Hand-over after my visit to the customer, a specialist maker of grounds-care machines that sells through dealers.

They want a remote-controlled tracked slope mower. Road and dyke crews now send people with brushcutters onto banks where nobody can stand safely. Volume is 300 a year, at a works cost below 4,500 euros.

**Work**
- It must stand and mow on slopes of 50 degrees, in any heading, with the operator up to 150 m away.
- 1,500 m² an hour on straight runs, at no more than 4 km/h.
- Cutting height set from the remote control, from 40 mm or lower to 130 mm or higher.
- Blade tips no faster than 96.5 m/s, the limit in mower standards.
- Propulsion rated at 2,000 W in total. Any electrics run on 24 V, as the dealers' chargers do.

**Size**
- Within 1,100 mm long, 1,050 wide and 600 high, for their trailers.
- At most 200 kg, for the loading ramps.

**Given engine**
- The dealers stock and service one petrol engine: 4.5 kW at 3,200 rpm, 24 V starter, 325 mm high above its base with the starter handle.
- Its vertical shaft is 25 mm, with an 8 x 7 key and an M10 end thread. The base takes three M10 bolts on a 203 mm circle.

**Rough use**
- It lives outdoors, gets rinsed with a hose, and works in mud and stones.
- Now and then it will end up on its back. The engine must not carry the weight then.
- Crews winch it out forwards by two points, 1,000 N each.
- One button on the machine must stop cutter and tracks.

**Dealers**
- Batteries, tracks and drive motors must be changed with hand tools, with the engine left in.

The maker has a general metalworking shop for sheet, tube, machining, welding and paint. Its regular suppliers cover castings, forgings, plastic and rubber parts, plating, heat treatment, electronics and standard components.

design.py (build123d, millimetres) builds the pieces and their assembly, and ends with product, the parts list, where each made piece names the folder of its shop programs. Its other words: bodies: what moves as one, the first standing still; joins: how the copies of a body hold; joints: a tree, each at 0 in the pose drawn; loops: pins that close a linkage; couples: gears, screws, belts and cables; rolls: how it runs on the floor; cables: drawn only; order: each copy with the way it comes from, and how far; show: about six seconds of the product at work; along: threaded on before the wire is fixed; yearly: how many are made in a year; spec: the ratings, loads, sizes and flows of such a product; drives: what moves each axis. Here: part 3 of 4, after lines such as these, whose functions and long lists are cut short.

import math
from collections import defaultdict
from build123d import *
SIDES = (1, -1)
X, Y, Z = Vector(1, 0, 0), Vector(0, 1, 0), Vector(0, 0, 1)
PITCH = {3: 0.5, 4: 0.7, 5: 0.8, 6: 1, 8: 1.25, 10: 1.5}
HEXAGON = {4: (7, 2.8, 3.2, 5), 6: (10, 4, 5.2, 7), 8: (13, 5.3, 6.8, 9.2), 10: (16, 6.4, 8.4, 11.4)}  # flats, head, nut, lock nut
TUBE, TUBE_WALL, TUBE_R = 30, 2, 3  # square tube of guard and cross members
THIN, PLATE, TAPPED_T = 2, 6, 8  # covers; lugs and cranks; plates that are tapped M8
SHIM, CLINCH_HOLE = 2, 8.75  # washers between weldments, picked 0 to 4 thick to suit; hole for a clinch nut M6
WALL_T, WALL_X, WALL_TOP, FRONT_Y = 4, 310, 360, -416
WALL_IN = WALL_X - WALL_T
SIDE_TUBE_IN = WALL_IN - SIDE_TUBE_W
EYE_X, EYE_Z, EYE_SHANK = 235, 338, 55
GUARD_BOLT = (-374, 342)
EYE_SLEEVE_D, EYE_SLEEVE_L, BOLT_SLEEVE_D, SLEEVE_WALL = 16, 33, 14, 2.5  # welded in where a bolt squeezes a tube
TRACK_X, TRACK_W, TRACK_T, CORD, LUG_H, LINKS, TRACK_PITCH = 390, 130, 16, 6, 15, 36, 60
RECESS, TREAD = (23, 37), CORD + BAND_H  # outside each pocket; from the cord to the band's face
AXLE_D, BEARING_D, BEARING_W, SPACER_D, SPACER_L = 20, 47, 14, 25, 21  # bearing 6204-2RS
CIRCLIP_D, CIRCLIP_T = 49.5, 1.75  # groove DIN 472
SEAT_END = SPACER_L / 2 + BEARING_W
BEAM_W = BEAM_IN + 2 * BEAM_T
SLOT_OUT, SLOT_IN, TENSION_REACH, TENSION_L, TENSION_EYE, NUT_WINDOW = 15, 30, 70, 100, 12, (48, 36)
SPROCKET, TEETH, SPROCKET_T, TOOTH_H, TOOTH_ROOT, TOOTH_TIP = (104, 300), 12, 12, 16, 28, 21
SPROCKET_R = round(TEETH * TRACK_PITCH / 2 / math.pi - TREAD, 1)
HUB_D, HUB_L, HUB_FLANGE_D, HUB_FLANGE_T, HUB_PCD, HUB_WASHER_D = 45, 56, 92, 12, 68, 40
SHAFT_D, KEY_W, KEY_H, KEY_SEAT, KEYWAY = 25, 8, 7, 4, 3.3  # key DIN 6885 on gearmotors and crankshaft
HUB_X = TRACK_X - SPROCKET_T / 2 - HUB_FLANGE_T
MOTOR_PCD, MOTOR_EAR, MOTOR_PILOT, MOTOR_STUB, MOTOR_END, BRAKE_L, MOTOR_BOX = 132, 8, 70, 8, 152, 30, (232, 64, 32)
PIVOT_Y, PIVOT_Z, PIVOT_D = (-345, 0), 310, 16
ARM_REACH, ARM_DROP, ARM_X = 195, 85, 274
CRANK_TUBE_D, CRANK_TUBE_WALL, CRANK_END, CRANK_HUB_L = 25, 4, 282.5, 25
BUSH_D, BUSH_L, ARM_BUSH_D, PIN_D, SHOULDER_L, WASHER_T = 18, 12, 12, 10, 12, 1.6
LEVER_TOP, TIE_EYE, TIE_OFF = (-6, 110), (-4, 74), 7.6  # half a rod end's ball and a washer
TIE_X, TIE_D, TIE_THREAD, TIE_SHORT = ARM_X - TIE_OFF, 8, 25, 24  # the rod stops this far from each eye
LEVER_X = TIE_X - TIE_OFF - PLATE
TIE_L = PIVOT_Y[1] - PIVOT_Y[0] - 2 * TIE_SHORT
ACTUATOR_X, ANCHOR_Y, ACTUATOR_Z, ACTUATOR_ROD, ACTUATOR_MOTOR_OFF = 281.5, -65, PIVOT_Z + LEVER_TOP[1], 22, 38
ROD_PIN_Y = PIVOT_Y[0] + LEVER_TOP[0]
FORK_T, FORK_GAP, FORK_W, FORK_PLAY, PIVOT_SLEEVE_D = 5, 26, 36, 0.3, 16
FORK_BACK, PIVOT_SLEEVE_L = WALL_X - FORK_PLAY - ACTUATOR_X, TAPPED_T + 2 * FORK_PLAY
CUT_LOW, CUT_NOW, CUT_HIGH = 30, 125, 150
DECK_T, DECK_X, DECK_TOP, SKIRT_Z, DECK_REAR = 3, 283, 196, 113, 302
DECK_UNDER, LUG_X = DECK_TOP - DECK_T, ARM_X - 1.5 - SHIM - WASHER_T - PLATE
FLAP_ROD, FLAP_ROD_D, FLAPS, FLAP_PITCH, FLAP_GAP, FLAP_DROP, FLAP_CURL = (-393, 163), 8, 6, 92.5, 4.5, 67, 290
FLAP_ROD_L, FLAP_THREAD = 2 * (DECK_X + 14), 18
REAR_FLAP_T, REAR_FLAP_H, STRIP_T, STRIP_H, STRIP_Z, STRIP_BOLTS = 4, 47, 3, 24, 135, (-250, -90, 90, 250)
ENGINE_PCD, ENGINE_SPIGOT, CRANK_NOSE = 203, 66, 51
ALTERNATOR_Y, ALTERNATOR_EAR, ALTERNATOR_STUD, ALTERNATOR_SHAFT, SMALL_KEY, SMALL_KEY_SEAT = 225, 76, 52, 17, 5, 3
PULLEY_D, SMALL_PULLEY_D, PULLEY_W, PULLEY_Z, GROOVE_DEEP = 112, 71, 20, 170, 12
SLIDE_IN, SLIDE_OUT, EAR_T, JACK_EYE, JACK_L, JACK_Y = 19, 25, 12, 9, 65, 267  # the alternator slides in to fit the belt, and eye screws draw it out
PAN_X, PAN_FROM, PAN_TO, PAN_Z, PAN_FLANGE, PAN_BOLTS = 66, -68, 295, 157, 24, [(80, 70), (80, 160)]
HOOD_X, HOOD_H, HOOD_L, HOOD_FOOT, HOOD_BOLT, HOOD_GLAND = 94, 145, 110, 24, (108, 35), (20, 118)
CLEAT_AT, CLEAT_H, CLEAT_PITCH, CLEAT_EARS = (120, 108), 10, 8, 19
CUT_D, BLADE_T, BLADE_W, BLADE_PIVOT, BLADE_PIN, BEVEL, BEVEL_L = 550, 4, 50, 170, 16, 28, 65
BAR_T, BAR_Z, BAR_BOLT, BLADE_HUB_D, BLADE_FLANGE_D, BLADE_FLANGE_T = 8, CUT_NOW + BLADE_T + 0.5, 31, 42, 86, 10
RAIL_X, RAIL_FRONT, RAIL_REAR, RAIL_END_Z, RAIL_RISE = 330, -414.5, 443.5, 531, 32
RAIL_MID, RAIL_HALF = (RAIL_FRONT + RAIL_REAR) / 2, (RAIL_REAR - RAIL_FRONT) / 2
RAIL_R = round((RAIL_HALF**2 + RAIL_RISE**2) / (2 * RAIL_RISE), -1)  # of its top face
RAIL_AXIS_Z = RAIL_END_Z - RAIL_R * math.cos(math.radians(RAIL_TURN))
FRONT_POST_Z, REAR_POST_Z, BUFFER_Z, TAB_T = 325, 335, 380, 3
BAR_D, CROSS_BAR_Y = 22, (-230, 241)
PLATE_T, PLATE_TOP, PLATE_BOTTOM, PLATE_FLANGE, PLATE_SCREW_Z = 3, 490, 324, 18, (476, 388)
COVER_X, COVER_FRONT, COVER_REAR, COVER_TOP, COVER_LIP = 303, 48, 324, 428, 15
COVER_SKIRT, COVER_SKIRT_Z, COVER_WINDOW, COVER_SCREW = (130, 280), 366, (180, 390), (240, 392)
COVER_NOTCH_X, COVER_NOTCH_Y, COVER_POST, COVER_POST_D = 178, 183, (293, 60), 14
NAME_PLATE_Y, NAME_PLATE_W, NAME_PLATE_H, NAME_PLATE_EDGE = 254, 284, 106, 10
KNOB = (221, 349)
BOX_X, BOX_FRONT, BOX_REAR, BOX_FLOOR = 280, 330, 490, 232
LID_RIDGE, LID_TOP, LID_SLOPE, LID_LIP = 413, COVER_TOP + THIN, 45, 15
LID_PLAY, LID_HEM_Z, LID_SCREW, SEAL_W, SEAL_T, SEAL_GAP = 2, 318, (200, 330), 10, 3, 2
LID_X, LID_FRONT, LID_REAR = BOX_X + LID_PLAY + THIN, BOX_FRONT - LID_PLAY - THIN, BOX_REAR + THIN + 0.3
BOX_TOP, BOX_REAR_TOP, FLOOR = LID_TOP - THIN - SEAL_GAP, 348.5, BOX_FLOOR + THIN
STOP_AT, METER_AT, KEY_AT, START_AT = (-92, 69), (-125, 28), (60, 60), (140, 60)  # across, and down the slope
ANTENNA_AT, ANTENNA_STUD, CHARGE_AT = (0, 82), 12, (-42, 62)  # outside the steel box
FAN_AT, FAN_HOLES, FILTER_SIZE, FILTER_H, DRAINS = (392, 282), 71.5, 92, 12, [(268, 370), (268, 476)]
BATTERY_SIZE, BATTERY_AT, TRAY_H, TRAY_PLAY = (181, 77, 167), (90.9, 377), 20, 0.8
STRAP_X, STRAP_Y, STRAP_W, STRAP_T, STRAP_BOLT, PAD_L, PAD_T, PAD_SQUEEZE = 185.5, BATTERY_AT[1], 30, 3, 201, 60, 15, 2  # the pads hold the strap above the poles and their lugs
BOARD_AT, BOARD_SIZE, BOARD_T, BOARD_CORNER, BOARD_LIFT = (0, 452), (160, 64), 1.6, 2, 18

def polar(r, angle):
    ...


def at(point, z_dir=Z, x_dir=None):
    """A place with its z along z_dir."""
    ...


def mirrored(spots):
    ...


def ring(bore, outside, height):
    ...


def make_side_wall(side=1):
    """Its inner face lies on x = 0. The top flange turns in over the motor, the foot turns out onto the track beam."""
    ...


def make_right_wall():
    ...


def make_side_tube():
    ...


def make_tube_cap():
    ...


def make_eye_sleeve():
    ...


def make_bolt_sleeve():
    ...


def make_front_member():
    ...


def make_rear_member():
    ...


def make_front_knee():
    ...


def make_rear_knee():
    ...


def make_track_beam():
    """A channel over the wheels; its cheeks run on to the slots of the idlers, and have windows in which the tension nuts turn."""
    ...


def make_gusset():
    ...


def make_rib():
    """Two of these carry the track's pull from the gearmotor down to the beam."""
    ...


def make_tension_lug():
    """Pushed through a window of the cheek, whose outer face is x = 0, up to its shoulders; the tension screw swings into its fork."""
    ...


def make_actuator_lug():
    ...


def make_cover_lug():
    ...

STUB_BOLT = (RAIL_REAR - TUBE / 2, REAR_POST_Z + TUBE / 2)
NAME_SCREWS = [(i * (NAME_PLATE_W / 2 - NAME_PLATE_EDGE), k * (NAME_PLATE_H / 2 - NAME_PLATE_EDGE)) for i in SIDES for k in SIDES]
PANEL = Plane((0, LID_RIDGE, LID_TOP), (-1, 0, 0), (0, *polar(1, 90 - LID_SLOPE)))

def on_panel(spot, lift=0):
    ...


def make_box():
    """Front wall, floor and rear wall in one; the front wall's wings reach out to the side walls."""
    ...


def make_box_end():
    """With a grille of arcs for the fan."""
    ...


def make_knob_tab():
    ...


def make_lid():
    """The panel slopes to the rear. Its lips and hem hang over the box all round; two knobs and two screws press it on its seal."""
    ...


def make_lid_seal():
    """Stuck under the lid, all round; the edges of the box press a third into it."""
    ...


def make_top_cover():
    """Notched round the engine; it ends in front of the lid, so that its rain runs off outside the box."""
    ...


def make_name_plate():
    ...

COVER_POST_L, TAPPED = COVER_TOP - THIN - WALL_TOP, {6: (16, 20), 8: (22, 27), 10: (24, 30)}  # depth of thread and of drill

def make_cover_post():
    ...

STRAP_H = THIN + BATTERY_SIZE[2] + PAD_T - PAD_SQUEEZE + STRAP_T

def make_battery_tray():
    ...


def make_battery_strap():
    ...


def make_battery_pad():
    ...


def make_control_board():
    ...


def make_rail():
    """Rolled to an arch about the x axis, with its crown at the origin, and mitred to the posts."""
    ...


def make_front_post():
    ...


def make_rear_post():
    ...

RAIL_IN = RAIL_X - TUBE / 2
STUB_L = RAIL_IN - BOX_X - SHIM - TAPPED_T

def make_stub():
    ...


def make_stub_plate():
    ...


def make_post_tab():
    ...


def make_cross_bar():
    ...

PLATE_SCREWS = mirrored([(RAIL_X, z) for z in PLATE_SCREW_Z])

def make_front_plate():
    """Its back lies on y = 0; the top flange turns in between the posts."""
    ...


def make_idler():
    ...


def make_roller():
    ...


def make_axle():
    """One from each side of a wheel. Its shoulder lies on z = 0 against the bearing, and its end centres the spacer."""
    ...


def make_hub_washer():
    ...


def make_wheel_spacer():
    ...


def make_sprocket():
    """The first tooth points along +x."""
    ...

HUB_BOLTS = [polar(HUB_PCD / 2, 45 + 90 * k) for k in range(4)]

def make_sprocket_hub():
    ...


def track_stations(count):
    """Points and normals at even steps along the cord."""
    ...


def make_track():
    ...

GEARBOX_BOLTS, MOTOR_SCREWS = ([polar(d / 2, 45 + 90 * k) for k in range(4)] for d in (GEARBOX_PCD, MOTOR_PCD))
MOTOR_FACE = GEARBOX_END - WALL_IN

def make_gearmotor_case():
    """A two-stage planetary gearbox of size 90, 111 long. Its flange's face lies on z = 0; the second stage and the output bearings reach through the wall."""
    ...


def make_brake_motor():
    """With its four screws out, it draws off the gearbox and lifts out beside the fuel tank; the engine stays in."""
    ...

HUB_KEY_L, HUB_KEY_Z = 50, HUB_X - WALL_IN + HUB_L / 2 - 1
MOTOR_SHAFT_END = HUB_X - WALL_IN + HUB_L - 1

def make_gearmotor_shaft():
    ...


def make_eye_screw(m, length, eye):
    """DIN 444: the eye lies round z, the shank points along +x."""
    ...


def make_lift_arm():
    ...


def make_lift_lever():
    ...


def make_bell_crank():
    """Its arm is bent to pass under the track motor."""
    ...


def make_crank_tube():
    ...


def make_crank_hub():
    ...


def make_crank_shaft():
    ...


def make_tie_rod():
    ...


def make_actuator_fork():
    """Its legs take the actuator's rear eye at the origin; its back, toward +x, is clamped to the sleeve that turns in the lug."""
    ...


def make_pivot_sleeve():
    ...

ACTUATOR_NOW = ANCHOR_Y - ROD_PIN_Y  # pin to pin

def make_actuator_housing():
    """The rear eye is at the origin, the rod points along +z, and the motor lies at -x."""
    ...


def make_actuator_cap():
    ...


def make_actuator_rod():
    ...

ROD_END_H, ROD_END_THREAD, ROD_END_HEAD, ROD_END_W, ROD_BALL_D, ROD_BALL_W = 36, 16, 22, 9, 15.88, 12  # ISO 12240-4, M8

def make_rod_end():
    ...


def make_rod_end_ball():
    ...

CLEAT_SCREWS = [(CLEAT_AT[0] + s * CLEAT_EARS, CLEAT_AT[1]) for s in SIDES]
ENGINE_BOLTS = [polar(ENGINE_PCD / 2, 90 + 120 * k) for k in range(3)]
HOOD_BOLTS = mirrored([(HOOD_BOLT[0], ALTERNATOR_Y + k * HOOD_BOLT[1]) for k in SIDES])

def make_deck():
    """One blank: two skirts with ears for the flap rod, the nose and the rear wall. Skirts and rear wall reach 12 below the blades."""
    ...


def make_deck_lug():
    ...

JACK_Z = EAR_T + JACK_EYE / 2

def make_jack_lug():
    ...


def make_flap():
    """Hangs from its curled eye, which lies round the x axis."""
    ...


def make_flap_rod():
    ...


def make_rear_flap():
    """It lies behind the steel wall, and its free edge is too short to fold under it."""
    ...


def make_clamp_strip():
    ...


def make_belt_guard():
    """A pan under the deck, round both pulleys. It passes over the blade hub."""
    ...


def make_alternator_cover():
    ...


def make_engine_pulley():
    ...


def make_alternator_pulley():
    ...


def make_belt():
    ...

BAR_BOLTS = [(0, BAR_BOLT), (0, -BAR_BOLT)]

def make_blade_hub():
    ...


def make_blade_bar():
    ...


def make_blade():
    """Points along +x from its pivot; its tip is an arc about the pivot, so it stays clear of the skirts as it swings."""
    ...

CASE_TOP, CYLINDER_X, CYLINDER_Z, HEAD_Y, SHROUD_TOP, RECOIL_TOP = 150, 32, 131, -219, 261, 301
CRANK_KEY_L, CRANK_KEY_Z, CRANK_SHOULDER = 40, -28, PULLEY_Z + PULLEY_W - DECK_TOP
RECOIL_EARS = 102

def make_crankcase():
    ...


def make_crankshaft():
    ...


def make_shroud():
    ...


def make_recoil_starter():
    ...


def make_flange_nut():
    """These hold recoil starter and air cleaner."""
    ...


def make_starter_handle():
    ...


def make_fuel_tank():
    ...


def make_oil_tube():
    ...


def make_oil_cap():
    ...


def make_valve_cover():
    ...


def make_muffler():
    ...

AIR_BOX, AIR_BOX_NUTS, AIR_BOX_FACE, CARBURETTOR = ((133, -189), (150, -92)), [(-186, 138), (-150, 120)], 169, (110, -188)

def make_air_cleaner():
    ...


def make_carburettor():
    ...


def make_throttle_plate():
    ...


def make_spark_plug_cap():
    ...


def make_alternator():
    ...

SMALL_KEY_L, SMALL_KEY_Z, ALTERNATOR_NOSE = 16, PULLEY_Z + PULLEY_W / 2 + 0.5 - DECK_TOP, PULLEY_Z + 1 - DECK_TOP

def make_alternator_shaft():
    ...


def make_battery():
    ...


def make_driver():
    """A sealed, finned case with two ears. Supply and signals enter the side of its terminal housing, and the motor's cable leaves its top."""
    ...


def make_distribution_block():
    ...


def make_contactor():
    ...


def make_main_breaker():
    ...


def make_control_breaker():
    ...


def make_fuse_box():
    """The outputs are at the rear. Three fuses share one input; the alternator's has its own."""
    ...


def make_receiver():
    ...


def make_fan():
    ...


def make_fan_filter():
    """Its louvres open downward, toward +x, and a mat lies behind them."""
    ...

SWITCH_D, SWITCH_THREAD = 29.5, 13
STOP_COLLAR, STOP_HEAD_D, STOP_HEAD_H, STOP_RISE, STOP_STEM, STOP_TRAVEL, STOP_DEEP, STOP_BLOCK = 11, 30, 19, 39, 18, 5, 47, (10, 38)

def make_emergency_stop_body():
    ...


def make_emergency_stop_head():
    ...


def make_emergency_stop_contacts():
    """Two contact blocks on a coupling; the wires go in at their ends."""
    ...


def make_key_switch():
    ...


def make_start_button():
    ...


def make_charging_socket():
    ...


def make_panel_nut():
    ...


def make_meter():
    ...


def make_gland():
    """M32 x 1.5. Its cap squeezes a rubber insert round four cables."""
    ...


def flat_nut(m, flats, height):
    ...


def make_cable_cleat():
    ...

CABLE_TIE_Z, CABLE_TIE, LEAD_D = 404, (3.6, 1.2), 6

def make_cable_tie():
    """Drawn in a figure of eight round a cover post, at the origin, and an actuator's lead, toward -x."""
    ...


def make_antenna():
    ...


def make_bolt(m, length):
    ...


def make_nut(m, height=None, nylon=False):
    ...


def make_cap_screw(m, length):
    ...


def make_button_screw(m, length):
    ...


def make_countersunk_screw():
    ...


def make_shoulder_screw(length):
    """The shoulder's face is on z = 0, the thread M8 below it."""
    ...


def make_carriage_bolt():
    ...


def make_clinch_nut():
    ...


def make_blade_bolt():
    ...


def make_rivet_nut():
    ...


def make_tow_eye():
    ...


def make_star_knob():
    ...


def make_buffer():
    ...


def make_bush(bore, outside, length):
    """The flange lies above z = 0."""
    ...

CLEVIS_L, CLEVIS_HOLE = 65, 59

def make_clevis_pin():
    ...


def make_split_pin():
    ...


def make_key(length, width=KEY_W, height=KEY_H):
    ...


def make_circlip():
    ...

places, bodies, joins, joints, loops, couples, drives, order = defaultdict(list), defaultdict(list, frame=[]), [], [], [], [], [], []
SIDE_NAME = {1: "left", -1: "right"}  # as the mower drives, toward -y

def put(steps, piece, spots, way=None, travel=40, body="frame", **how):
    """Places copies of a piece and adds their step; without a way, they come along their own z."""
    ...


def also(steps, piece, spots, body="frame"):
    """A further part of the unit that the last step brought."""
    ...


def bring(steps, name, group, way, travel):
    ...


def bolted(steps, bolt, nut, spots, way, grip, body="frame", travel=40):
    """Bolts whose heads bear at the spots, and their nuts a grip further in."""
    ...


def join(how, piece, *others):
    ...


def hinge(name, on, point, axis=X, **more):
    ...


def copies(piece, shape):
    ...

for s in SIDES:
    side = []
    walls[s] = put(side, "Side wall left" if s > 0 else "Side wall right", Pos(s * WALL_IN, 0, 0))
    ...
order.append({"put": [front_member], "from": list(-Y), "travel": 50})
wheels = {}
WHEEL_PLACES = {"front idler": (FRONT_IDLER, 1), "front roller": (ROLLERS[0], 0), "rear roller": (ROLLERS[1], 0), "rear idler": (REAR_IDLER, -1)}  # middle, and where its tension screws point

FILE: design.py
for s in SIDES:
    for name, ((y, z), inward) in WHEEL_PLACES.items():
        body, group, middle = f"{SIDE_NAME[s]} {name}", [], Vector(s * TRACK_X, y, z)
        wheels[body] = put(group, "Idler" if inward else "Roller", at(middle, s * X), body=body)
        put(group, "Circlip", [at(middle + X * c * (SPACER_L / 2 - CIRCLIP_T), c * X) for c in SIDES], body=body, in_place="opened")  # squeezed with pliers and let go in its groove
        for c in SIDES:
            if c < 0:
                put(group, "Wheel spacer", at(middle + X * SPACER_L / 2, -X), travel=50)
            join("press", wheels[body], put(group, "Bearing outer ring", at(middle + X * c * SPACER_L / 2, c * X), body=body))
            join("press", also(group, "Bearing inner ring", at(middle + X * c * SPACER_L / 2, c * X)), put(group, "Axle", at(middle + X * c * SEAT_END, c * X)))
        bring(order, body, group, -Z, 130)
        hinge(body, "frame", middle)
        for c in SIDES:
            cheek = middle + X * c * BEAM_W / 2
            if inward:
                screw, eye = [], cheek + X * c * TENSION_EYE / 2
                put(screw, "Tension screw", at(eye, c * X, inward * Y))
                for k in (-1, 1):
                    put(screw, "Nut M10", at(eye + Y * inward * (TENSION_REACH + k * TAPPED_T / 2), k * inward * Y, Z), inward * Y, 60)
                bring(order, f"{body} tensioner {c}", screw, c * X, 25)
            else:
                put(order, "Washer M10", at(cheek, c * X), travel=10)
        grip = BEAM_W + 2 * (TENSION_EYE if inward else 2)
        put(order, "Bolt M10x140" if inward else "Bolt M10x120", at(middle + X * s * grip / 2, s * X), travel=150)
        put(order, "Lock nut M10", at(middle - X * s * grip / 2, -s * X))

# Track drives; each sprocket is turned so that its teeth stand in the track's pockets.
tooth = next(n for p, n in track_stations(LINKS) if abs((p - Vector(SPROCKET)).length - SPROCKET_R - TREAD) < 0.01)
sprockets = {}
for s in SIDES:
    body = f"{SIDE_NAME[s]} track"
    shaft = at((s * WALL_IN, *SPROCKET), s * X, (0, *polar(1, tooth)))
    flange = at((s * WALL_IN, *SPROCKET), s * X, -Z)
    case = put(order, "Gearmotor", flange, path=[[-s * 150, 0, 0], [0, 0, 200]])
    output = also(order, "Gearmotor shaft", shaft, body)
    put(order, "Bolt M8x16", [flange * Pos(u, v, WALL_T) for u, v in GEARBOX_BOLTS])
    put(order, "Brake motor", flange, path=[[-s * (MOTOR_STUB + 0.5), 0, 0], [0, 0, 200]])
    put(order, "Cap screw M6x16", [flange * at((u, v, MOTOR_FACE - MOTOR_EAR), -Z) for u, v in MOTOR_SCREWS], travel=120)
    put(order, "Key 8x7x50", shaft * at((SHAFT_D / 2 - KEY_SEAT, 0, HUB_KEY_Z), X, Z), travel=12, body=body)
    hub = shaft * Pos(0, 0, HUB_X - WALL_IN)
    put(order, "Sprocket hub", hub, travel=60, body=body)
    sprockets[s] = put(order, "Sprocket", hub * Pos(0, 0, HUB_FLANGE_T + SPROCKET_T / 2), body=body)
    put(order, "Bolt M10x25", [hub * Pos(u, v, HUB_FLANGE_T + SPROCKET_T) for u, v in HUB_BOLTS], body=body)
    put(order, "Hub washer", hub * Pos(0, 0, HUB_L), body=body)
    put(order, "Bolt M10x25", hub * Pos(0, 0, HUB_L + PLATE), body=body)
    hinge(body, "frame", shaft.position)
    drives.append({"joint": body, "by": [case, output], "rated": 105, "peak": 200, "speed": 450, "brake": True})  # 1000 W at 3000 rpm through 40:1

# The deck is built aside, with engine, cutter, flaps and cranks.
unit, on_deck = [], Pos(0, 0, DECK_TOP)
deck = put(unit, "Deck", Pos(0, 0, 0), body="deck")
ARM_PINS = [(y + ARM_REACH, PIVOT_Z - ARM_DROP) for y in PIVOT_Y]
join("weld", deck, *put(unit, "Deck lug", [at((s * (LUG_X + PLATE / 2), y, z), X) for s in SIDES for y, z in ARM_PINS], Z, body="deck"))
join("weld", deck, *put(unit, "Jack lug", [at((s * ALTERNATOR_EAR, JACK_Y, DECK_TOP + JACK_Z), -Y) for s in SIDES], Z, body="deck"))
for spots, z, way in ((mirrored(PAN_BOLTS), DECK_TOP, Z), (HOOD_BOLTS, DECK_UNDER, -Z)):
    join("press", deck, *put(unit, "Clinch nut", [at((x, y, z), way) for x, y in spots], body="deck"))
put(unit, "Cable cleat", Pos(*CLEAT_AT, DECK_TOP), body="deck")
bolted(unit, "Screw M4x20", "Lock nut M4", [(x, y, DECK_UNDER) for x, y in CLEAT_SCREWS], -Z, DECK_T + CLEAT_H, "deck")
crankcase = put(unit, "Crankcase", on_deck, travel=70, body="deck")
crankshaft = also(unit, "Crankshaft", on_deck, "cutter")
for name in ("Shroud", "Recoil starter", "Starter handle", "Fuel tank", "Oil tube", "Oil cap", "Valve cover", "Muffler", "Air cleaner", "Carburettor", "Spark plug cap", "Throttle plate"):
    also(unit, name, on_deck, "deck")
also(unit, "Flange nut", [on_deck * Pos(*polar(RECOIL_EARS, 30 + 120 * k), SHROUD_TOP + 4.3) for k in range(3)] + [on_deck * at((AIR_BOX_FACE, *spot), X) for spot in AIR_BOX_NUTS], "deck")
put(unit, "Bolt M10x20", [at((x, y, DECK_UNDER), -Z) for x, y in ENGINE_BOLTS], body="deck")
by_alternator = Pos(0, ALTERNATOR_Y, DECK_TOP)
put(unit, "Alternator", by_alternator, travel=300, body="deck")
also(unit, "Alternator shaft", by_alternator, "alternator")
for s in SIDES:  # the clamp nuts are reached from above, the jack nuts from the rear
    ear = Vector(s * ALTERNATOR_EAR, ALTERNATOR_Y, DECK_TOP)
    put(unit, "Jack screw", at(ear + Z * JACK_Z, Z, Y), body="deck", path=[[0, -30, 0], [0, 0, 60]])
    put(unit, "Carriage bolt", at(ear - Z * DECK_T, -Z), travel=45, body="deck")
    put(unit, "Lock nut M8", Pos(ear + Z * (EAR_T + JACK_EYE)), body="deck")
    put(unit, "Lock nut M8", at((ear.X, JACK_Y + PLATE / 2, DECK_TOP + JACK_Z), Y), body="deck")
put(unit, "Key 8x7x40", on_deck * at((SHAFT_D / 2 - KEY_SEAT, 0, CRANK_KEY_Z), X, Z), travel=12, body="cutter")
put(unit, "Key 5x5x16", by_alternator * at((ALTERNATOR_SHAFT / 2 - SMALL_KEY_SEAT, 0, SMALL_KEY_Z), X, Z), travel=10, body="alternator")
pulley = put(unit, "Engine pulley", Pos(0, 0, PULLEY_Z), -Z, 60, "cutter")
small_pulley = put(unit, "Alternator pulley", Pos(0, ALTERNATOR_Y, PULLEY_Z), -Z, 60, "alternator")
put(unit, "Pulley washer", at((0, ALTERNATOR_Y, PULLEY_Z), -Z), body="alternator")
put(unit, "Bolt M8x20", at((0, ALTERNATOR_Y, PULLEY_Z - 4), -Z), body="alternator")
belt = put(unit, "V-belt", Pos(0, 0, PULLEY_Z + PULLEY_W / 2), body="deck", in_place="wound")  # endless: laid on with the alternator slid in; it runs round
put(unit, "Rear flap", at((0, DECK_REAR, STRIP_Z), Y, -X), body="deck")
put(unit, "Clamp strip", at((0, DECK_REAR + REAR_FLAP_T, STRIP_Z), Y, -X), body="deck")
bolted(unit, "Bolt M6x20", "Lock nut M6", [(x, DECK_REAR + REAR_FLAP_T + STRIP_T, STRIP_Z) for x in STRIP_BOLTS], Y, DECK_T + REAR_FLAP_T + STRIP_T, "deck")
put(unit, "Blade hub", Pos(0, 0, BAR_Z + BAR_T), -Z, 70, "cutter")
put(unit, "Belt guard", Pos(0, 0, 0), -Z, 90, "deck")
put(unit, "Bolt M6x16", [at((x, y, DECK_UNDER - THIN), -Z) for x, y in mirrored(PAN_BOLTS)], body="deck")
hood = []
put(hood, "Alternator cover", by_alternator, body="deck")
bolted(hood, "Gland", "Gland nut", [(-HOOD_X, ALTERNATOR_Y + HOOD_GLAND[0], DECK_TOP + HOOD_GLAND[1])], -X, THIN, "deck")
bring(unit, "alternator cover", hood, Z, 300)
put(unit, "Bolt M6x16", [Pos(x, y, DECK_TOP + THIN) for x, y in HOOD_BOLTS], body="deck")
bar = []
put(bar, "Blade bar", Pos(0, 0, BAR_Z), body="cutter")
for s, name in zip(SIDES, ("rear blade", "front blade")):
    put(bar, "Blade", at((0, s * BLADE_PIVOT, CUT_NOW + 0.2), Z, s * Y), -Z, body=name)
    put(bar, "Blade bolt", at((0, s * BLADE_PIVOT, BAR_Z), -Z), body="cutter")
    put(bar, "Lock nut M10", Pos(0, s * BLADE_PIVOT, BAR_Z + BAR_T), body="cutter")
bring(unit, "cutter", bar, -Z, 60)
put(unit, "Bolt M10x20", [at((x, y, BAR_Z), -Z) for x, y in BAR_BOLTS], body="cutter")
put(unit, "Bolt M10x35", at((0, 0, BAR_Z), -Z), body="cutter")

FLAP_X = [(k - (FLAPS - 1) / 2) * FLAP_PITCH for k in range(FLAPS)]
for k, x in enumerate(FLAP_X):
    put(unit, "Flap", Pos(x, *FLAP_ROD), -Z, 80, f"flap {k + 1}")
put(unit, "Flap spacer", [at(((k - FLAPS / 2) * FLAP_PITCH - 2, *FLAP_ROD), X) for k in range(FLAPS + 1)], -Z, 90, "deck")
put(unit, "Flap rod", at((-FLAP_ROD_L / 2, *FLAP_ROD), X), travel=FLAP_ROD_L + 10, body="deck")
for s in SIDES:
    put(unit, "Lock nut M8", at((s * DECK_X, *FLAP_ROD), s * X), body="deck")  # only snug, so that the flaps swing

crank = []
crank_tube_copy = put(crank, "Crank tube", at((0, PIVOT_Y[0], PIVOT_Z), X), body="lift")
for s in SIDES:
    for piece, x in (("Lift lever", LEVER_X), ("Lift arm", ARM_X)):
        join("weld", crank_tube_copy, put(crank, piece, at((s * (x + PLATE / 2), PIVOT_Y[0], PIVOT_Z), X), s * X, 50, "lift"))
for s in SIDES:
    join("press", crank_tube_copy, put(crank, "Bush 16", at((s * CRANK_END, PIVOT_Y[0], PIVOT_Z), s * X), body="lift"))
    join("press", f"Lift arm-{1 + (s < 0)}", put(crank, "Bush 10", at((s * ARM_X, *ARM_PINS[0]), -s * X), travel=15, body="lift"))
bring(unit, "front crank", crank, Z, 330)
for s in SIDES:
    crank, body = [], f"{SIDE_NAME[s]} bell crank"
    hub = put(crank, "Crank hub", at((s * (CRANK_END - CRANK_HUB_L / 2), PIVOT_Y[1], PIVOT_Z), X), body=body)
    plate = put(crank, "Bell crank", at((s * (ARM_X + PLATE / 2), PIVOT_Y[1], PIVOT_Z), X), s * X, body=body)
    join("weld", hub, plate)
    for c in SIDES:
        join("press", hub, put(crank, "Bush 16", at((s * (CRANK_END - CRANK_HUB_L / 2) + c * CRANK_HUB_L / 2, PIVOT_Y[1], PIVOT_Z), c * X), body=body))
    join("press", plate, put(crank, "Bush 10", at((s * ARM_X, *ARM_PINS[1]), -s * X), travel=15, body=body))
    bring(unit, body, crank, s * X, 60)
    shoulder = LUG_X + PLATE + WASHER_T  # it seats on a washer; the shims go to either side of the arm, as the weldments' widths ask
    for piece, x in (("Washer M8", LUG_X + PLATE), ("Washer M10", shoulder + 0.2), ("Washer M10", shoulder + SHOULDER_L - SHIM - 0.2)):
        put(unit, piece, [at((s * x, y, z), s * X) for y, z in ARM_PINS], Y, body="deck")
    put(unit, "Shoulder screw 10x12", [at((s * shoulder, y, z), s * X) for y, z in ARM_PINS], body="deck")
    put(unit, "Lock nut M8", [at((s * LUG_X, y, z), -s * X) for y, z in ARM_PINS], travel=15, body="deck")
bring(order, "deck", unit, -Z, 480)

# Pivots, tie rods and actuators
put(order, "Shim ring", [at((s * (SIDE_TUBE_IN - 0.2), y, PIVOT_Z), -s * X) for s in SIDES for y in PIVOT_Y], -Z, 25)
put(order, "Crank shaft", at((-WALL_X, PIVOT_Y[0], PIVOT_Z), X), travel=2 * WALL_X + 10)
ARM_R = math.hypot(ARM_REACH, ARM_DROP)
LIFT_LOW, LIFT_HIGH = (round(math.degrees(math.asin(ARM_DROP / ARM_R) - math.asin((ARM_DROP + CUT_NOW - cut) / ARM_R)), 1) for cut in (CUT_LOW, CUT_HIGH))


def stroke(angle):
    """How far an actuator's rod moves out when the cranks turn up by angle."""
    pin = Vector(PIVOT_Y[0], PIVOT_Z) + Vector(LEVER_TOP).rotate(Axis.Z, angle)
    return round((pin - Vector(ANCHOR_Y, ACTUATOR_Z)).length - ACTUATOR_NOW, 1)


hinge("lift", "frame", (0, PIVOT_Y[0], PIVOT_Z), range=[LIFT_LOW, LIFT_HIGH], holds_by=["Actuator-1", "Actuator rod-1"])
hinge("deck", "lift", (0, *ARM_PINS[0]), range=[-LIFT_HIGH, -LIFT_LOW])
for s in SIDES:
    bell, tie, actuator, rod = (f"{SIDE_NAME[s]} {name}" for name in ("bell crank", "tie rod", "actuator", "actuator rod"))
    put(order, "Large washer M8", at((s * WALL_X, PIVOT_Y[0], PIVOT_Z), s * X))
    put(order, "Bolt M8x20", at((s * (WALL_X + 2), PIVOT_Y[0], PIVOT_Z), s * X))
    clevis = put(order, "Clevis pin", at((s * WALL_X, PIVOT_Y[1], PIVOT_Z), s * X, Z), travel=66)
    put(order, "Washer M16", at((s * (CRANK_END - CRANK_HUB_L - 1.3), PIVOT_Y[1], PIVOT_Z), -s * X), travel=20)
    join("stake", put(order, "Split pin", at((s * (WALL_X - CLEVIS_HOLE), PIVOT_Y[1], PIVOT_Z + PIVOT_D / 2), Z, Y)), clevis)
    group, eyes = [], [Vector(s * TIE_X, y + TIE_EYE[0], PIVOT_Z + TIE_EYE[1]) for y in PIVOT_Y]
    put(group, "Tie rod", at(eyes[0] + Y * TIE_SHORT, Y), body=tie)
    for eye, way, carrier in zip(eyes, (-Y, Y), ("lift", bell)):
        put(group, "Thin nut M8", at(eye - way * (ROD_END_H + 4), way, Z), body=tie)
        put(group, "Rod end", at(eye, way, Z), body=tie)
        also(group, "Rod end ball", at(eye, way, Z), carrier)
    bring(order, tie, group, Z, 100)
    for eye, c, face, carrier in zip(eyes, (-s, s), (TIE_X + ROD_BALL_W / 2, ARM_X + PLATE), ("lift", bell)):
        put(order, "Washer M8", at(eye + X * c * ROD_BALL_W / 2, c * X), Z, 120, carrier)
        bolted(order, "Bolt M8x30", "Lock nut M8", [(s * face, eye.Y, eye.Z)], s * X, ROD_BALL_W / 2 + TIE_OFF + PLATE, carrier)
    group, anchor = [], Vector(s * ACTUATOR_X, ANCHOR_Y, ACTUATOR_Z)
    back = anchor + X * s * FORK_BACK  # screw and nut clamp fork, sleeve and washer into one, which turns in the lug, greased
    put(order, "Pivot sleeve", at(back, s * X), -s * X, body=actuator)
    put(order, "Actuator fork", at(anchor, Z, s * X), -s * X, body=actuator)
    put(order, "Cap screw M10x30", at(back - X * s * FORK_T, -s * X), body=actuator, path=[[-s * 70, 0, 0], [0, 0, 120]])
    put(order, "Large washer M10", at(back + X * s * PIVOT_SLEEVE_L, s * X), body=actuator)
    put(order, "Lock nut M10", at(back + X * s * (PIVOT_SLEEVE_L + 2.5), s * X), body=actuator)
    housing = put(order, "Actuator", at(anchor, -Y, s * X), body=actuator, path=[[0, -28, 0], [0, 0, 120]])
    join("press", housing, also(order, "Actuator cap", at(anchor, -Y, s * X), actuator))  # fitted by the actuator's maker
    ram = also(order, "Actuator rod", at(anchor, -Y, s * X), rod)
    put(order, "Screw M6x45", Pos(anchor + Z * (FORK_GAP / 2 + FORK_T)), travel=90, body=actuator)
    put(order, "Lock nut M6", at(anchor - Z * (FORK_GAP / 2 + FORK_T), -Z), body=actuator, path=[[0, 0, -10], [0, 28, 0], [0, 0, 150]])
    pin = at((s * (LEVER_X + PLATE), ROD_PIN_Y, ACTUATOR_Z), s * X)  # two nuts clamp the screw to the lever, and the rod turns on its shank
    put(order, "Nut M10", pin, Z, body="lift")
    put(order, "Thick washer", pin * Pos(0, 0, HEXAGON[10][2]), Z, body="lift")
    put(order, "Cap screw M10x55", at((s * (ACTUATOR_X + 10.3), ROD_PIN_Y, ACTUATOR_Z), s * X), travel=60, body="lift")
    put(order, "Lock nut M10", at((s * LEVER_X, ROD_PIN_Y, ACTUATOR_Z), -s * X), body="lift")
    hinge(bell, "frame", (s * ARM_X, PIVOT_Y[1], PIVOT_Z), range=[LIFT_LOW, LIFT_HIGH])
    hinge(tie, "lift", eyes[0], range=[-LIFT_HIGH, -LIFT_LOW])
    hinge(actuator, "frame", anchor, range=[-1, 5])
    joints.append({"name": rod, "type": "slide", "on": actuator, "moves": rod, "at": list(anchor), "axis": list(-Y), "range": [stroke(LIFT_LOW), stroke(LIFT_HIGH)]})
    loops += [{"between": [bell, "deck"], "at": [s * ARM_X, *ARM_PINS[1]], "axis": list(X)}, {"between": [tie, bell], "at": list(eyes[1]), "axis": list(X)},
              {"between": [rod, "lift"], "at": [s * ACTUATOR_X, ROD_PIN_Y, ACTUATOR_Z], "axis": list(X)}]
    drives.append({"joint": rod, "by": [housing, ram], "rated": 1500, "peak": 1500, "speed": 6, "brake": True})
hinge("cutter", "deck", (0, 0, PULLEY_Z), -Z)
hinge("alternator", "deck", (0, ALTERNATOR_Y, PULLEY_Z), -Z)
for s, name in zip(SIDES, ("rear blade", "front blade")):
    hinge(name, "cutter", (0, s * BLADE_PIVOT, CUT_NOW + BLADE_T / 2), Z, holds_by="load")
for k, x in enumerate(FLAP_X):
    hinge(f"flap {k + 1}", "deck", (x, *FLAP_ROD), slack=True)
couples.append({"follows": "alternator", "drive": "cutter", "between": [small_pulley, pulley], "belt": belt})
drives.append({"joint": "cutter", "by": [crankcase, crankshaft], "rated": 13, "peak": 14, "speed": 19200, "brake": False})

# Each track is levered on with its idlers slid in, and then tensioned.
tracks = {}
for s in SIDES:
    tracks[s] = put(order, "Track", Pos(s * TRACK_X, 0, 0), in_place="wound")
    for name in WHEEL_PLACES:
        couples.append({"follows": f"{SIDE_NAME[s]} {name}", "drive": f"{SIDE_NAME[s]} track", "between": [wheels[f"{SIDE_NAME[s]} {name}"], sprockets[s]], "belt": tracks[s]})

put(order, "Cable tie", [at((s * COVER_POST[0], COVER_POST[1], CABLE_TIE_Z), Z, s * X) for s in SIDES], in_place="tied")

# Guard
guard = []
rails = put(guard, "Rail", [Pos(s * RAIL_X, RAIL_MID, RAIL_AXIS_Z + RAIL_R) for s in SIDES])
for y in CROSS_BAR_Y:
    cross_bar = put(guard, "Cross bar", at((-RAIL_IN, y, round(RAIL_AXIS_Z + math.sqrt(RAIL_R**2 - (y - RAIL_MID) ** 2) - 14)), X), Z)
    join("weld", cross_bar, *rails)
posts = {}
for s, rail in zip(SIDES, rails):
    posts[s] = put(guard, "Front post", Pos(s * RAIL_X, RAIL_FRONT + TUBE / 2, FRONT_POST_Z), -Z), put(guard, "Rear post", at((s * RAIL_X, STUB_BOLT[0], REAR_POST_Z), Z, -X), -Z)
    stub = put(guard, "Stub", Pos(s * (RAIL_IN - STUB_L / 2), *STUB_BOLT), -s * X)
    join("weld", rail, *posts[s])
    join("weld", stub, posts[s][1], put(guard, "Stub plate", at((s * (BOX_X + SHIM + TAPPED_T / 2), *STUB_BOLT), X), -s * X))
    join("weld", posts[s][0], put(guard, "Post tab", at((s * (RAIL_IN - TAB_T / 2), *GUARD_BOLT), X), -s * X))
for s in SIDES:
    join("crimp", posts[s][0], *put(guard, "Rivet nut", [at((s * RAIL_X, RAIL_FRONT, z), -Y) for z in PLATE_SCREW_Z]))
    join("crimp", posts[s][1], put(guard, "Rivet nut", at((s * RAIL_X, RAIL_REAR - TUBE, BUFFER_Z), -Y)))
    put(guard, "Buffer", at((s * RAIL_X, RAIL_REAR - TUBE - 1.5, BUFFER_Z), -Y))
bring(order, "guard", guard, Z, 230)
for s in SIDES:
    put(order, "Large washer M8", [at((s * WALL_X, *GUARD_BOLT), s * X), at((s * BOX_X, *STUB_BOLT), s * X)], Y)  # shims
    bolted(order, "Bolt M8x40", "Lock nut M8", [(s * RAIL_IN, *GUARD_BOLT)], s * X, RAIL_IN - SIDE_TUBE_IN, travel=45)
    put(order, "Large washer M8", at((s * (BOX_X - THIN), *STUB_BOLT), -s * X), travel=25)
    put(order, "Bolt M8x16", at((s * (BOX_X - THIN - 2), *STUB_BOLT), -s * X), travel=25)

# Batteries, cover and lid come out again with the guard in place.
for x, y in mirrored([BATTERY_AT]):
    put(order, "Battery", Pos(x, y, FLOOR + THIN), Z, 220)
strap = []
join("glue", put(strap, "Battery strap", Pos(0, STRAP_Y, FLOOR)), *put(strap, "Battery pad", [Pos(s * BATTERY_AT[0], STRAP_Y, FLOOR + STRAP_H - STRAP_T) for s in SIDES], -Z))
bring(order, "battery strap", strap, Z, 220)
bolted(order, "Bolt M6x16", "Lock nut M6", [(s * STRAP_BOLT, STRAP_Y, FLOOR + STRAP_T) for s in SIDES], Z, STRAP_T + THIN)
cover = []
put(cover, "Top cover", Pos(0, 0, 0))
put(cover, "Name plate", Pos(0, NAME_PLATE_Y, COVER_TOP))
bolted(cover, "Screw M4x12", "Lock nut M4", [(x, NAME_PLATE_Y + y, COVER_TOP + THIN) for x, y in NAME_SCREWS], Z, 2 * THIN)
order += [{"group": "cover", "steps": cover}, {"put": ["@cover"], "path": [[0, 0, 40], [0, 460, 0]]}]
put(order, "Cap screw M6x16", [Pos(x, y, COVER_TOP) for x, y in mirrored([COVER_POST])])
for s in SIDES:
    put(order, "Screw M6x12", at((s * COVER_X, *COVER_SCREW), s * X))
lid = []
join("glue", put(lid, "Lid", Pos(0, 0, 0)), put(lid, "Lid seal", Pos(0, 0, 0), -Z), *put(lid, "Sealing washer", [Pos(x, y, BOX_TOP) for x, y in mirrored([KNOB])], -Z))
stop = on_panel(STOP_AT) * Rot(0, 0, 90)
put(lid, "Emergency stop", stop)
also(lid, "Emergency stop head", stop, "stop button")
put(lid, "Panel nut", stop * Pos(0, 0, -THIN - 6), -PANEL.z_dir)
put(lid, "Emergency stop contacts", stop, -PANEL.z_dir)
joints.append({"name": "stop button", "type": "slide", "on": "frame", "moves": "stop button", "at": list(stop.position), "axis": list(-PANEL.z_dir), "range": [0, STOP_TRAVEL]})
for piece, spot in (("Key switch", KEY_AT), ("Start button", START_AT), ("Charging socket", CHARGE_AT)):
    put(lid, piece, on_panel(spot), travel=60)
    put(lid, "Panel nut", on_panel(spot, -THIN - 6), -PANEL.z_dir, 60)
put(lid, "Antenna", on_panel(ANTENNA_AT))
put(lid, "Antenna nut", on_panel(ANTENNA_AT, -THIN - 5), -PANEL.z_dir)
join("snap", "Lid-1", put(lid, "Meter", on_panel(METER_AT)))
bring(order, "lid", lid, Z, 130)
put(order, "Screw M6x12", [at((x, LID_REAR, z), Y) for x, z in mirrored([LID_SCREW])])
put(order, "Star knob", [Pos(x, y, LID_TOP) for x, y in mirrored([KNOB])])
put(order, "Front plate", Pos(0, FRONT_Y, 0), -Y, 60)
put(order, "Countersunk screw M6x20", [at((x, FRONT_Y - PLATE_T, z), -Y) for x, z in PLATE_SCREWS])
put(order, "Tow eye", [at((s * EYE_X, FRONT_Y - PLATE_T, EYE_Z), -Y) for s in SIDES], travel=60)
for s in SIDES:
    put(order, "Lock nut M10", at((s * EYE_X, FRONT_Y + TUBE_WALL + EYE_SLEEVE_L, EYE_Z), Y), path=[[0, 18, 0], [-s * 40, 0, 0], [0, 0, 200]])

if __name__ == "__main__":
    assembly = Compound(children=[
        *copies("Box", make_box()),  # Box
        *copies("Box end", make_box_end()),  # Box end
        *copies("Knob tab", make_knob_tab()),  # Knob tab
        *copies("Rear member", make_rear_member()),  # Rear member
        *copies("Front member", make_front_member()),  # Front member
        *copies("Front knee", make_front_knee()),  # Front knee
        *copies("Rear knee", make_rear_knee()),  # Rear knee
        *copies("Side wall left", make_side_wall()),  # Side wall left
        *copies("Side wall right", make_right_wall()),  # Side wall right
        *copies("Side tube", make_side_tube()),  # Side tube
        *copies("Tube cap", make_tube_cap()),  # Tube cap
        *copies("Eye sleeve", make_eye_sleeve()),  # Eye sleeve
        *copies("Bolt sleeve", make_bolt_sleeve()),  # Bolt sleeve
        *copies("Track beam", make_track_beam()),  # Track beam
        *copies("Actuator lug", make_actuator_lug()),  # Actuator lug
        *copies("Gusset", make_gusset()),  # Gusset
        *copies("Rib", make_rib()),  # Rib
        *copies("Tension lug", make_tension_lug()),  # Tension lug
        *copies("Cover post", make_cover_post()),  # Cover post
        *copies("Cover lug", make_cover_lug()),  # Cover lug
        *copies("Top cover", make_top_cover()),  # Top cover
        *copies("Name plate", make_name_plate()),  # Name plate
        *copies("Lid", make_lid()),  # Lid
        *copies("Lid seal", make_lid_seal()),  # Lid seal
        *copies("Battery tray", make_battery_tray()),  # Battery tray
        *copies("Battery strap", make_battery_strap()),  # Battery strap
        *copies("Battery pad", make_battery_pad()),  # Battery pad
        *copies("Control board", make_control_board()),  # Control board
        *copies("Rail", make_rail()),  # Rail
        *copies("Cross bar", make_cross_bar()),  # Cross bar
        *copies("Front post", make_front_post()),  # Front post
        *copies("Rear post", make_rear_post()),  # Rear post
        *copies("Stub", make_stub()),  # Stub
        *copies("Stub plate", make_stub_plate()),  # Stub plate
        *copies("Post tab", make_post_tab()),  # Post tab
        *copies("Front plate", make_front_plate()),  # Front plate
        *copies("Idler", make_idler()),  # Idler
        *copies("Roller", make_roller()),  # Roller
        *copies("Axle", make_axle()),  # Axle
        *copies("Wheel spacer", make_wheel_spacer()),  # Wheel spacer
        *copies("Sprocket", make_sprocket()),  # Sprocket
        *copies("Sprocket hub", make_sprocket_hub()),  # Sprocket hub
        *copies("Hub washer", make_hub_washer()),  # Hub washer
        *copies("Track", make_track()),  # Track
        *copies("Gearmotor shaft", make_gearmotor_shaft()),  # Gearmotor shaft
        *copies("Tension screw", make_eye_screw(10, TENSION_L, TENSION_EYE)),  # Tension screw
        *copies("Jack screw", make_eye_screw(8, JACK_L, JACK_EYE)),  # Jack screw
        *copies("Crank tube", make_crank_tube()),  # Crank tube
        *copies("Crank hub", make_crank_hub()),  # Crank hub
        *copies("Crank shaft", make_crank_shaft()),  # Crank shaft
        *copies("Lift arm", make_lift_arm()),  # Lift arm
        *copies("Lift lever", make_lift_lever()),  # Lift lever
        *copies("Bell crank", make_bell_crank()),  # Bell crank
        *copies("Tie rod", make_tie_rod()),  # Tie rod
        *copies("Rod end", make_rod_end()),  # Rod end
        *copies("Rod end ball", make_rod_end_ball()),  # Rod end ball
        *copies("Actuator fork", make_actuator_fork()),  # Actuator fork
        *copies("Pivot sleeve", make_pivot_sleeve()),  # Pivot sleeve
        *copies("Actuator cap", make_actuator_cap()),  # Actuator cap
        *copies("Actuator rod", make_actuator_rod()),  # Actuator rod
        *copies("Deck", make_deck()),  # Deck
        *copies("Deck lug", make_deck_lug()),  # Deck lug
        *copies("Jack lug", make_jack_lug()),  # Jack lug
        *copies("Flap", make_flap()),  # Flap
        *copies("Flap rod", make_flap_rod()),  # Flap rod
        *copies("Rear flap", make_rear_flap()),  # Rear flap
        *copies("Clamp strip", make_clamp_strip()),  # Clamp strip
        *copies("Belt guard", make_belt_guard()),  # Belt guard
        *copies("Alternator cover", make_alternator_cover()),  # Alternator cover
        *copies("Engine pulley", make_engine_pulley()),  # Engine pulley
        *copies("Alternator pulley", make_alternator_pulley()),  # Alternator pulley
        *copies("Blade hub", make_blade_hub()),  # Blade hub
        *copies("Blade bar", make_blade_bar()),  # Blade bar
        *copies("Blade", make_blade()),  # Blade
        *copies("Blade bolt", make_blade_bolt()),  # Blade bolt
        *copies("Crankcase", make_crankcase()),  # Crankcase
        *copies("Crankshaft", make_crankshaft()),  # Crankshaft
        *copies("Shroud", make_shroud()),  # Shroud
        *copies("Recoil starter", make_recoil_starter()),  # Recoil starter
        *copies("Flange nut", make_flange_nut()),  # Flange nut
        *copies("Throttle plate", make_throttle_plate()),  # Throttle plate
        *copies("Starter handle", make_starter_handle()),  # Starter handle
        *copies("Fuel tank", make_fuel_tank()),  # Fuel tank
        *copies("Oil tube", make_oil_tube()),  # Oil tube
        *copies("Oil cap", make_oil_cap()),  # Oil cap
        *copies("Valve cover", make_valve_cover()),  # Valve cover
        *copies("Muffler", make_muffler()),  # Muffler
        *copies("Air cleaner", make_air_cleaner()),  # Air cleaner
        *copies("Carburettor", make_carburettor()),  # Carburettor
        *copies("Spark plug cap", make_spark_plug_cap()),  # Spark plug cap
        *copies("Alternator", make_alternator()),  # Alternator
        *copies("Alternator shaft", make_alternator_shaft()),  # Alternator shaft
        *copies("Battery", make_battery()),  # Battery
        *copies("Distribution block", make_distribution_block()),  # Distribution block
        *copies("Contactor", make_contactor()),  # Contactor
        *copies("Main breaker", make_main_breaker()),  # Main breaker
        *copies("Control breaker", make_control_breaker()),  # Control breaker
        *copies("Fuse box", make_fuse_box()),  # Fuse box
        *copies("Receiver", make_receiver()),  # Receiver
        *copies("Fan", make_fan()),  # Fan
        *copies("Fan filter", make_fan_filter()),  # Fan filter
        *copies("Key switch", make_key_switch()),  # Key switch
        *copies("Start button", make_start_button()),  # Start button
        *copies("Charging socket", make_charging_socket()),  # Charging socket
        *copies("Panel nut", make_panel_nut()),  # Panel nut
        *copies("Meter", make_meter()),  # Meter
        *copies("Gland", make_gland()),  # Gland
        *copies("Gland nut", flat_nut(32, 41, 7)),  # Gland nut
        *copies("Cable cleat", make_cable_cleat()),  # Cable cleat
        *copies("Cable tie", make_cable_tie()),  # Cable tie
        *copies("Antenna", make_antenna()),  # Antenna
        *copies("Antenna nut", flat_nut(12, 17, 5)),  # Antenna nut
        *copies("Rivet nut", make_rivet_nut()),  # Rivet nut
        *copies("Clinch nut", make_clinch_nut()),  # Clinch nut
        *copies("Carriage bolt", make_carriage_bolt()),  # Carriage bolt
        *copies("Tow eye", make_tow_eye()),  # Tow eye
        *copies("Star knob", make_star_knob()),  # Star knob
        *copies("Buffer", make_buffer()),  # Buffer
        *copies("Clevis pin", make_clevis_pin()),  # Clevis pin
        *copies("Split pin", make_split_pin()),  # Split pin
        *copies("Circlip", make_circlip()),  # Circlip
        *copies("Gearmotor", make_gearmotor_case()),  # Gearmotor
        *copies("Brake motor", make_brake_motor()),  # Brake motor
        *copies("Actuator", make_actuator_housing()),  # Actuator
        *copies("V-belt", make_belt()),  # V-belt
        *copies("Motor driver", make_driver()),  # Motor driver
        *copies("Emergency stop", make_emergency_stop_body()),  # Emergency stop
        *copies("Emergency stop head", make_emergency_stop_head()),  # Emergency stop head
        *copies("Emergency stop contacts", make_emergency_stop_contacts()),  # Emergency stop contacts
        *copies("Bearing inner ring", ring(AXLE_D, 28.6, BEARING_W)),  # Bearing inner ring
        *copies("Bearing outer ring", ring(29.2, BEARING_D, BEARING_W)),  # Bearing outer ring
        *copies("Bush 16", make_bush(PIVOT_D, BUSH_D, BUSH_L)),  # Bush 16
        *copies("Bush 10", make_bush(PIN_D, ARM_BUSH_D, PLATE + 1)),  # Bush 10
        *copies("Key 8x7x50", make_key(HUB_KEY_L)),  # Key 8x7x50
        *copies("Key 8x7x40", make_key(CRANK_KEY_L)),  # Key 8x7x40
        *copies("Key 5x5x16", make_key(SMALL_KEY_L, SMALL_KEY, SMALL_KEY)),  # Key 5x5x16
        *copies("Shoulder screw 10x12", make_shoulder_screw(SHOULDER_L)),  # Shoulder screw 10x12
        *copies("Flap spacer", ring(8.4, 12, 4)),  # Flap spacer
        *copies("Standoff", ring(3, 4.2, THIN + BOARD_LIFT)),  # Standoff
        *copies("Countersunk screw M6x20", make_countersunk_screw()),  # Countersunk screw M6x20
        *copies("Cap screw M6x16", make_cap_screw(6, 16)),  # Cap screw M6x16
        *copies("Cap screw M10x30", make_cap_screw(10, 30)),  # Cap screw M10x30
        *copies("Cap screw M10x55", make_cap_screw(10, 55)),  # Cap screw M10x55
        *copies("Screw M3x6", make_button_screw(3, 6)),  # Screw M3x6
        *copies("Screw M4x12", make_button_screw(4, 12)),  # Screw M4x12
        *copies("Screw M4x20", make_button_screw(4, 20)),  # Screw M4x20
        *copies("Screw M4x35", make_button_screw(4, 35)),  # Screw M4x35
        *copies("Screw M6x12", make_button_screw(6, 12)),  # Screw M6x12
        *copies("Screw M6x45", make_button_screw(6, 45)),  # Screw M6x45
        *copies("Bolt M6x16", make_bolt(6, 16)),  # Bolt M6x16
        *copies("Bolt M6x20", make_bolt(6, 20)),  # Bolt M6x20
        *copies("Bolt M8x16", make_bolt(8, 16)),  # Bolt M8x16
        *copies("Bolt M8x20", make_bolt(8, 20)),  # Bolt M8x20
        *copies("Bolt M8x30", make_bolt(8, 30)),  # Bolt M8x30
        *copies("Bolt M8x40", make_bolt(8, 40)),  # Bolt M8x40
        *copies("Bolt M10x20", make_bolt(10, 20)),  # Bolt M10x20
        *copies("Bolt M10x25", make_bolt(10, 25)),  # Bolt M10x25
        *copies("Bolt M10x35", make_bolt(10, 35)),  # Bolt M10x35
        *copies("Bolt M10x120", make_bolt(10, 120)),  # Bolt M10x120
        *copies("Bolt M10x140", make_bolt(10, 140)),  # Bolt M10x140
        *copies("Lock nut M4", make_nut(4, nylon=True)),  # Lock nut M4
        *copies("Lock nut M6", make_nut(6, nylon=True)),  # Lock nut M6
        *copies("Lock nut M8", make_nut(8, nylon=True)),  # Lock nut M8
        *copies("Lock nut M10", make_nut(10, nylon=True)),  # Lock nut M10
        *copies("Nut M10", make_nut(10)),  # Nut M10
        *copies("Thin nut M8", make_nut(8, 4)),  # Thin nut M8
        *copies("Washer M8", ring(8.4, 16, WASHER_T)),  # Washer M8
        *copies("Washer M10", ring(10.5, 20, 2)),  # Washer M10
        *copies("Washer M16", ring(17, 30, 3)),  # Washer M16
        *copies("Thick washer", ring(10.5, 25, 4)),  # Thick washer
        *copies("Large washer M8", ring(8.4, 24, 2)),  # Large washer M8
        *copies("Large washer M10", ring(10.5, 30, 2.5)),  # Large washer M10
        *copies("Shim ring", ring(17, 24, SHIM)),  # Shim ring
        *copies("Sealing washer", ring(8.4, 17, SEAL_GAP)),  # Sealing washer
        *copies("Pulley washer", ring(8.4, 23, 4)),  # Pulley washer
    ])

RED, BLACK, ZINC, STEEL = "#c4182c paint", "#17181a paint", "zinc steel", "mild steel S235"


def made(material, finish, *names, **more):
    return {name: {"folder": name.lower().replace(" ", "_"), "material": material, "finish": finish, **more} for name in names}


def bought(name, material, finish, grams, *threads, **more):
    return {"bought": name, "material": material, "finish": finish, "grams": grams, **({"threads": list(threads)} if threads else {}), **more}


def thread(m, start, end, male=False, place=(0, 0), pitch=None):
    return {"male": male, "d": m, "pitch": pitch or PITCH[m], "from": [*place, start], "to": [*place, end]}


def both_ends(m, length, deep, male=False):
    return [thread(m, 0, deep, male), thread(m, length, length - deep, male)]


ENGINE = "single-cylinder petrol engine 224 cc, 4.5 kW, 3200 rpm, vertical shaft 25 mm, 24 V starter motor and recoil start"
GEARMOTOR = "brushless gear motor 24 V 1000 W with 40:1 planetary gearbox, Hall sensors and spring brake with hand release, 75 rpm, shaft 25 mm"
ACTUATOR = "electric linear actuator 24 V 36 W, 1500 N, 6 mm/s, stroke 76 between its end switches, self-locking, rod 22 with a 10 mm eye"

ALTERNATOR = "self-exciting alternator 28 V 55 A with regulator, shaft 17 mm"
ROD_END = "female rod end M8, right-hand, bore 8, 10 kN"
STOP = "emergency stop button 22 mm, 30 mm head, twist release, 2 NC"
PANEL_THREAD = thread(22, -SWITCH_THREAD, -0.5, True, pitch=1.5)
pieces = {
    **made(STEEL, RED, "Box", "Box end", "Rear member", "Front member", "Side wall left", "Side wall right", "Side tube", "Track beam", "Gusset", "Rib", "Tension lug", "Top cover", "Lid",
           "Crank tube", "Crank hub", "Lift arm", "Bell crank", "Deck", "Deck lug", "Belt guard", "Battery tray", "Tube cap", "Eye sleeve", "Bolt sleeve", "Front knee", "Rear knee", "Jack lug"),
    **made("structural steel S355", RED, "Actuator lug", "Lift lever"),
    **made(STEEL, RED, "Knob tab", threads=[thread(8, 0, -TAPPED_T)]),
    **made(STEEL, RED, "Cover lug", threads=[thread(6, PLATE / 2, -PLATE / 2)]),
    **made(STEEL, BLACK, "Name plate", "Rail", "Cross bar", "Front post", "Rear post", "Post tab", "Stub", "Front plate", "Flap", "Blade bar", "Alternator cover"),
    **made(STEEL, BLACK, "Stub plate", threads=[thread(8, TAPPED_T / 2, -TAPPED_T / 2)]),
    **made(STEEL, ZINC, "Battery strap", "Wheel spacer", "Actuator fork", "Clamp strip", "Hub washer"),
    **made("structural steel S355", ZINC, "Pivot sleeve"),
    **made("steel C45", BLACK, "Sprocket"),
    **made("steel C45", ZINC, "Engine pulley", "Alternator pulley", "Axle"),
    **made("steel C45", ZINC, "Sprocket hub", threads=[thread(10, HUB_FLANGE_T, 0, place=spot) for spot in HUB_BOLTS]),
    **made("steel C45", ZINC, "Blade hub", threads=[thread(10, 0, BLADE_FLANGE_T, place=spot) for spot in BAR_BOLTS]),
    **made("steel C45", ZINC, "Crank shaft", threads=both_ends(8, 2 * WALL_X, TAPPED[8][0])),
    **made("free-cutting steel 11SMnPb30", "blackened steel", "Cover post", threads=both_ends(6, COVER_POST_L, TAPPED[6][0])),
    **made(STEEL, "brass", "Tie rod", threads=both_ends(8, TIE_L, TIE_THREAD, True)),
    **made(STEEL, "brass", "Flap rod", threads=both_ends(8, FLAP_ROD_L, FLAP_THREAD, True)),
    **made("cast iron", BLACK, "Idler", "Roller"),
    **made("alloy steel 42CrMo4", "blackened steel", "Blade"),
    **made("rubber EPDM", "black rubber", "Rear flap", "Battery pad"),
    **made("FR4", "green plastic", "Control board"),
    "Crankcase": bought(ENGINE, "cast aluminium", "#5c5e60 paint", 7400, *[thread(10, 0, 22, place=spot) for spot in ENGINE_BOLTS]),
    "Crankshaft": bought(ENGINE, "forged steel", "steel", 4200, thread(10, -CRANK_NOSE, 25 - CRANK_NOSE)),
    "Shroud": bought(ENGINE, "PP", "#d42f48 plastic", 650),
    "Recoil starter": bought(ENGINE, "PA6-GF30", "black plastic", 520),
    "Flange nut": bought(ENGINE, "steel", ZINC, 4),
    "Throttle plate": bought(ENGINE, "steel", "#55565a paint", 22),
    "Starter handle": bought(ENGINE, "PP", "black plastic", 40),
    "Fuel tank": bought(ENGINE, "HDPE", "black plastic", 480),
    "Oil tube": bought(ENGINE, "PA6", "black plastic", 40),
    "Oil cap": bought(ENGINE, "PA6", "#f0a018 plastic", 25),
    "Valve cover": bought(ENGINE, "steel", ZINC, 160),
    "Muffler": bought(ENGINE, "steel", "#26272a paint", 1100),
    "Air cleaner": bought(ENGINE, "PP", "#26272a plastic", 350),
    "Carburettor": bought(ENGINE, "aluminium", "aluminium", 400),
    "Spark plug cap": bought(ENGINE, "steel", "steel", 50),
    "Alternator": bought(ALTERNATOR, "cast aluminium", "aluminium", 3550),
    "Alternator shaft": bought(ALTERNATOR, "steel", "steel", 150, thread(8, ALTERNATOR_NOSE, ALTERNATOR_NOSE + 18)),
    "Gearmotor": bought(GEARMOTOR, "aluminium", BLACK, 3100, *[thread(8, 0, -14, place=spot) for spot in GEARBOX_BOLTS], *[thread(6, MOTOR_FACE, MOTOR_FACE + MOTOR_EAR, place=spot) for spot in MOTOR_SCREWS]),
    "Brake motor": bought(GEARMOTOR, "aluminium", BLACK, 3900),
    "Gearmotor shaft": bought(GEARMOTOR, "steel", "steel", 600, thread(10, MOTOR_SHAFT_END, MOTOR_SHAFT_END - 24)),
    "Actuator": bought(ACTUATOR, "aluminium and zinc", "aluminium", 720),
    "Actuator cap": bought(ACTUATOR, "PA6", "black plastic", 10),
    "Actuator rod": bought(ACTUATOR, "stainless steel", "chrome", 270),
    "Track": bought("rubber track 130 x 60 x 36 with steel cores and cords", "rubber", "#26282c rubber", 13390),
    "V-belt": bought("cogged V-belt AX28, 13 x 8, inside length 710", "rubber", "black rubber", 78),
    "Rod end": bought(ROD_END, ZINC, ZINC, 33, thread(8, -ROD_END_H, ROD_END_THREAD - ROD_END_H)),
    "Rod end ball": bought(ROD_END, "bearing steel", "chrome", 10),
    "Battery": bought("sealed lead-acid battery 12 V 20 Ah, 181 x 77 x 167", "ABS", "dark grey plastic", 6000),
    "Motor driver": bought("brushless motor controller 24 V, 50 A, 90 A peak, IP66, with brake output", "aluminium", BLACK, 600),
    "Distribution block": bought("negative distribution block 200 A", "PA6", "white plastic", 160),
    "Contactor": bought("sealed contactor 200 A, coil 24 V", "PA6", "black plastic", 300),
    "Main breaker": bought("thermal circuit breaker 125 A, 48 V dc", "bakelite", "black plastic", 120),
    "Control breaker": bought("thermal circuit breaker 10 A, 28 V dc", "bakelite", "black plastic", 25),
    "Fuse box": bought("fuse box 200 A for four bolt-down MIDI fuses, with 60, 60, 70 and 70 A, 32 V", "PA6", "black plastic", 150),
    "Receiver": bought("radio receiver 2.4 GHz, six channels, 5 V, with fail-safe and antenna socket", "ABS", "black plastic", 15),
    "Fan": bought("axial fan 80 x 80 x 25, 24 V 2 W", "PBT-GF30", "black plastic", 74),
    "Fan filter": bought("louvred fan filter for an 80 mm fan, IP54, with mat and M4 inserts", "ABS", "black plastic", 35, *[thread(4, 0, FILTER_H - 1.5, place=(i * FAN_HOLES / 2, k * FAN_HOLES / 2)) for i in SIDES for k in SIDES]),
    "Emergency stop": bought(STOP, "PA6", "black plastic", 14, PANEL_THREAD),
    "Emergency stop head": bought(STOP, "PA6", "red plastic", 9),
    "Emergency stop contacts": bought(STOP, "PA6", "grey plastic", 28),
    "Key switch": bought("key selector switch 22 mm, 1 NO, 10 A", "PA6", "chrome", 60, PANEL_THREAD),
    "Start button": bought("push button 22 mm, momentary, 1 NO", "PA6", "green plastic", 35, PANEL_THREAD),
    "Charging socket": bought("two-pole charging socket 22 mm, 10 A, IP67, with cap", "PA6", "black plastic", 25, PANEL_THREAD),
    "Panel nut": bought("ring nut M22 x 1.5", "PA6", "grey plastic", 4, thread(22, 0, 6, pitch=1.5)),
    "Meter": bought("battery and hour meter 24 V, snap-in", "ABS", "black plastic", 45),
    "Lid seal": bought("self-adhesive closed-cell foam strip 10 x 3, 1.5 m", "foam", "black foam", 7),
    "Sealing washer": bought("self-adhesive sealing washer 8.4 x 17 x 2, EPDM", "rubber", "black rubber", 0.4),
    "Gland": bought("cable gland M32 x 1.5 with an insert for four cables of 5 to 7 mm and blanking plugs", "PA6", "black plastic", 36, thread(32, 0, -10, True, pitch=1.5)),
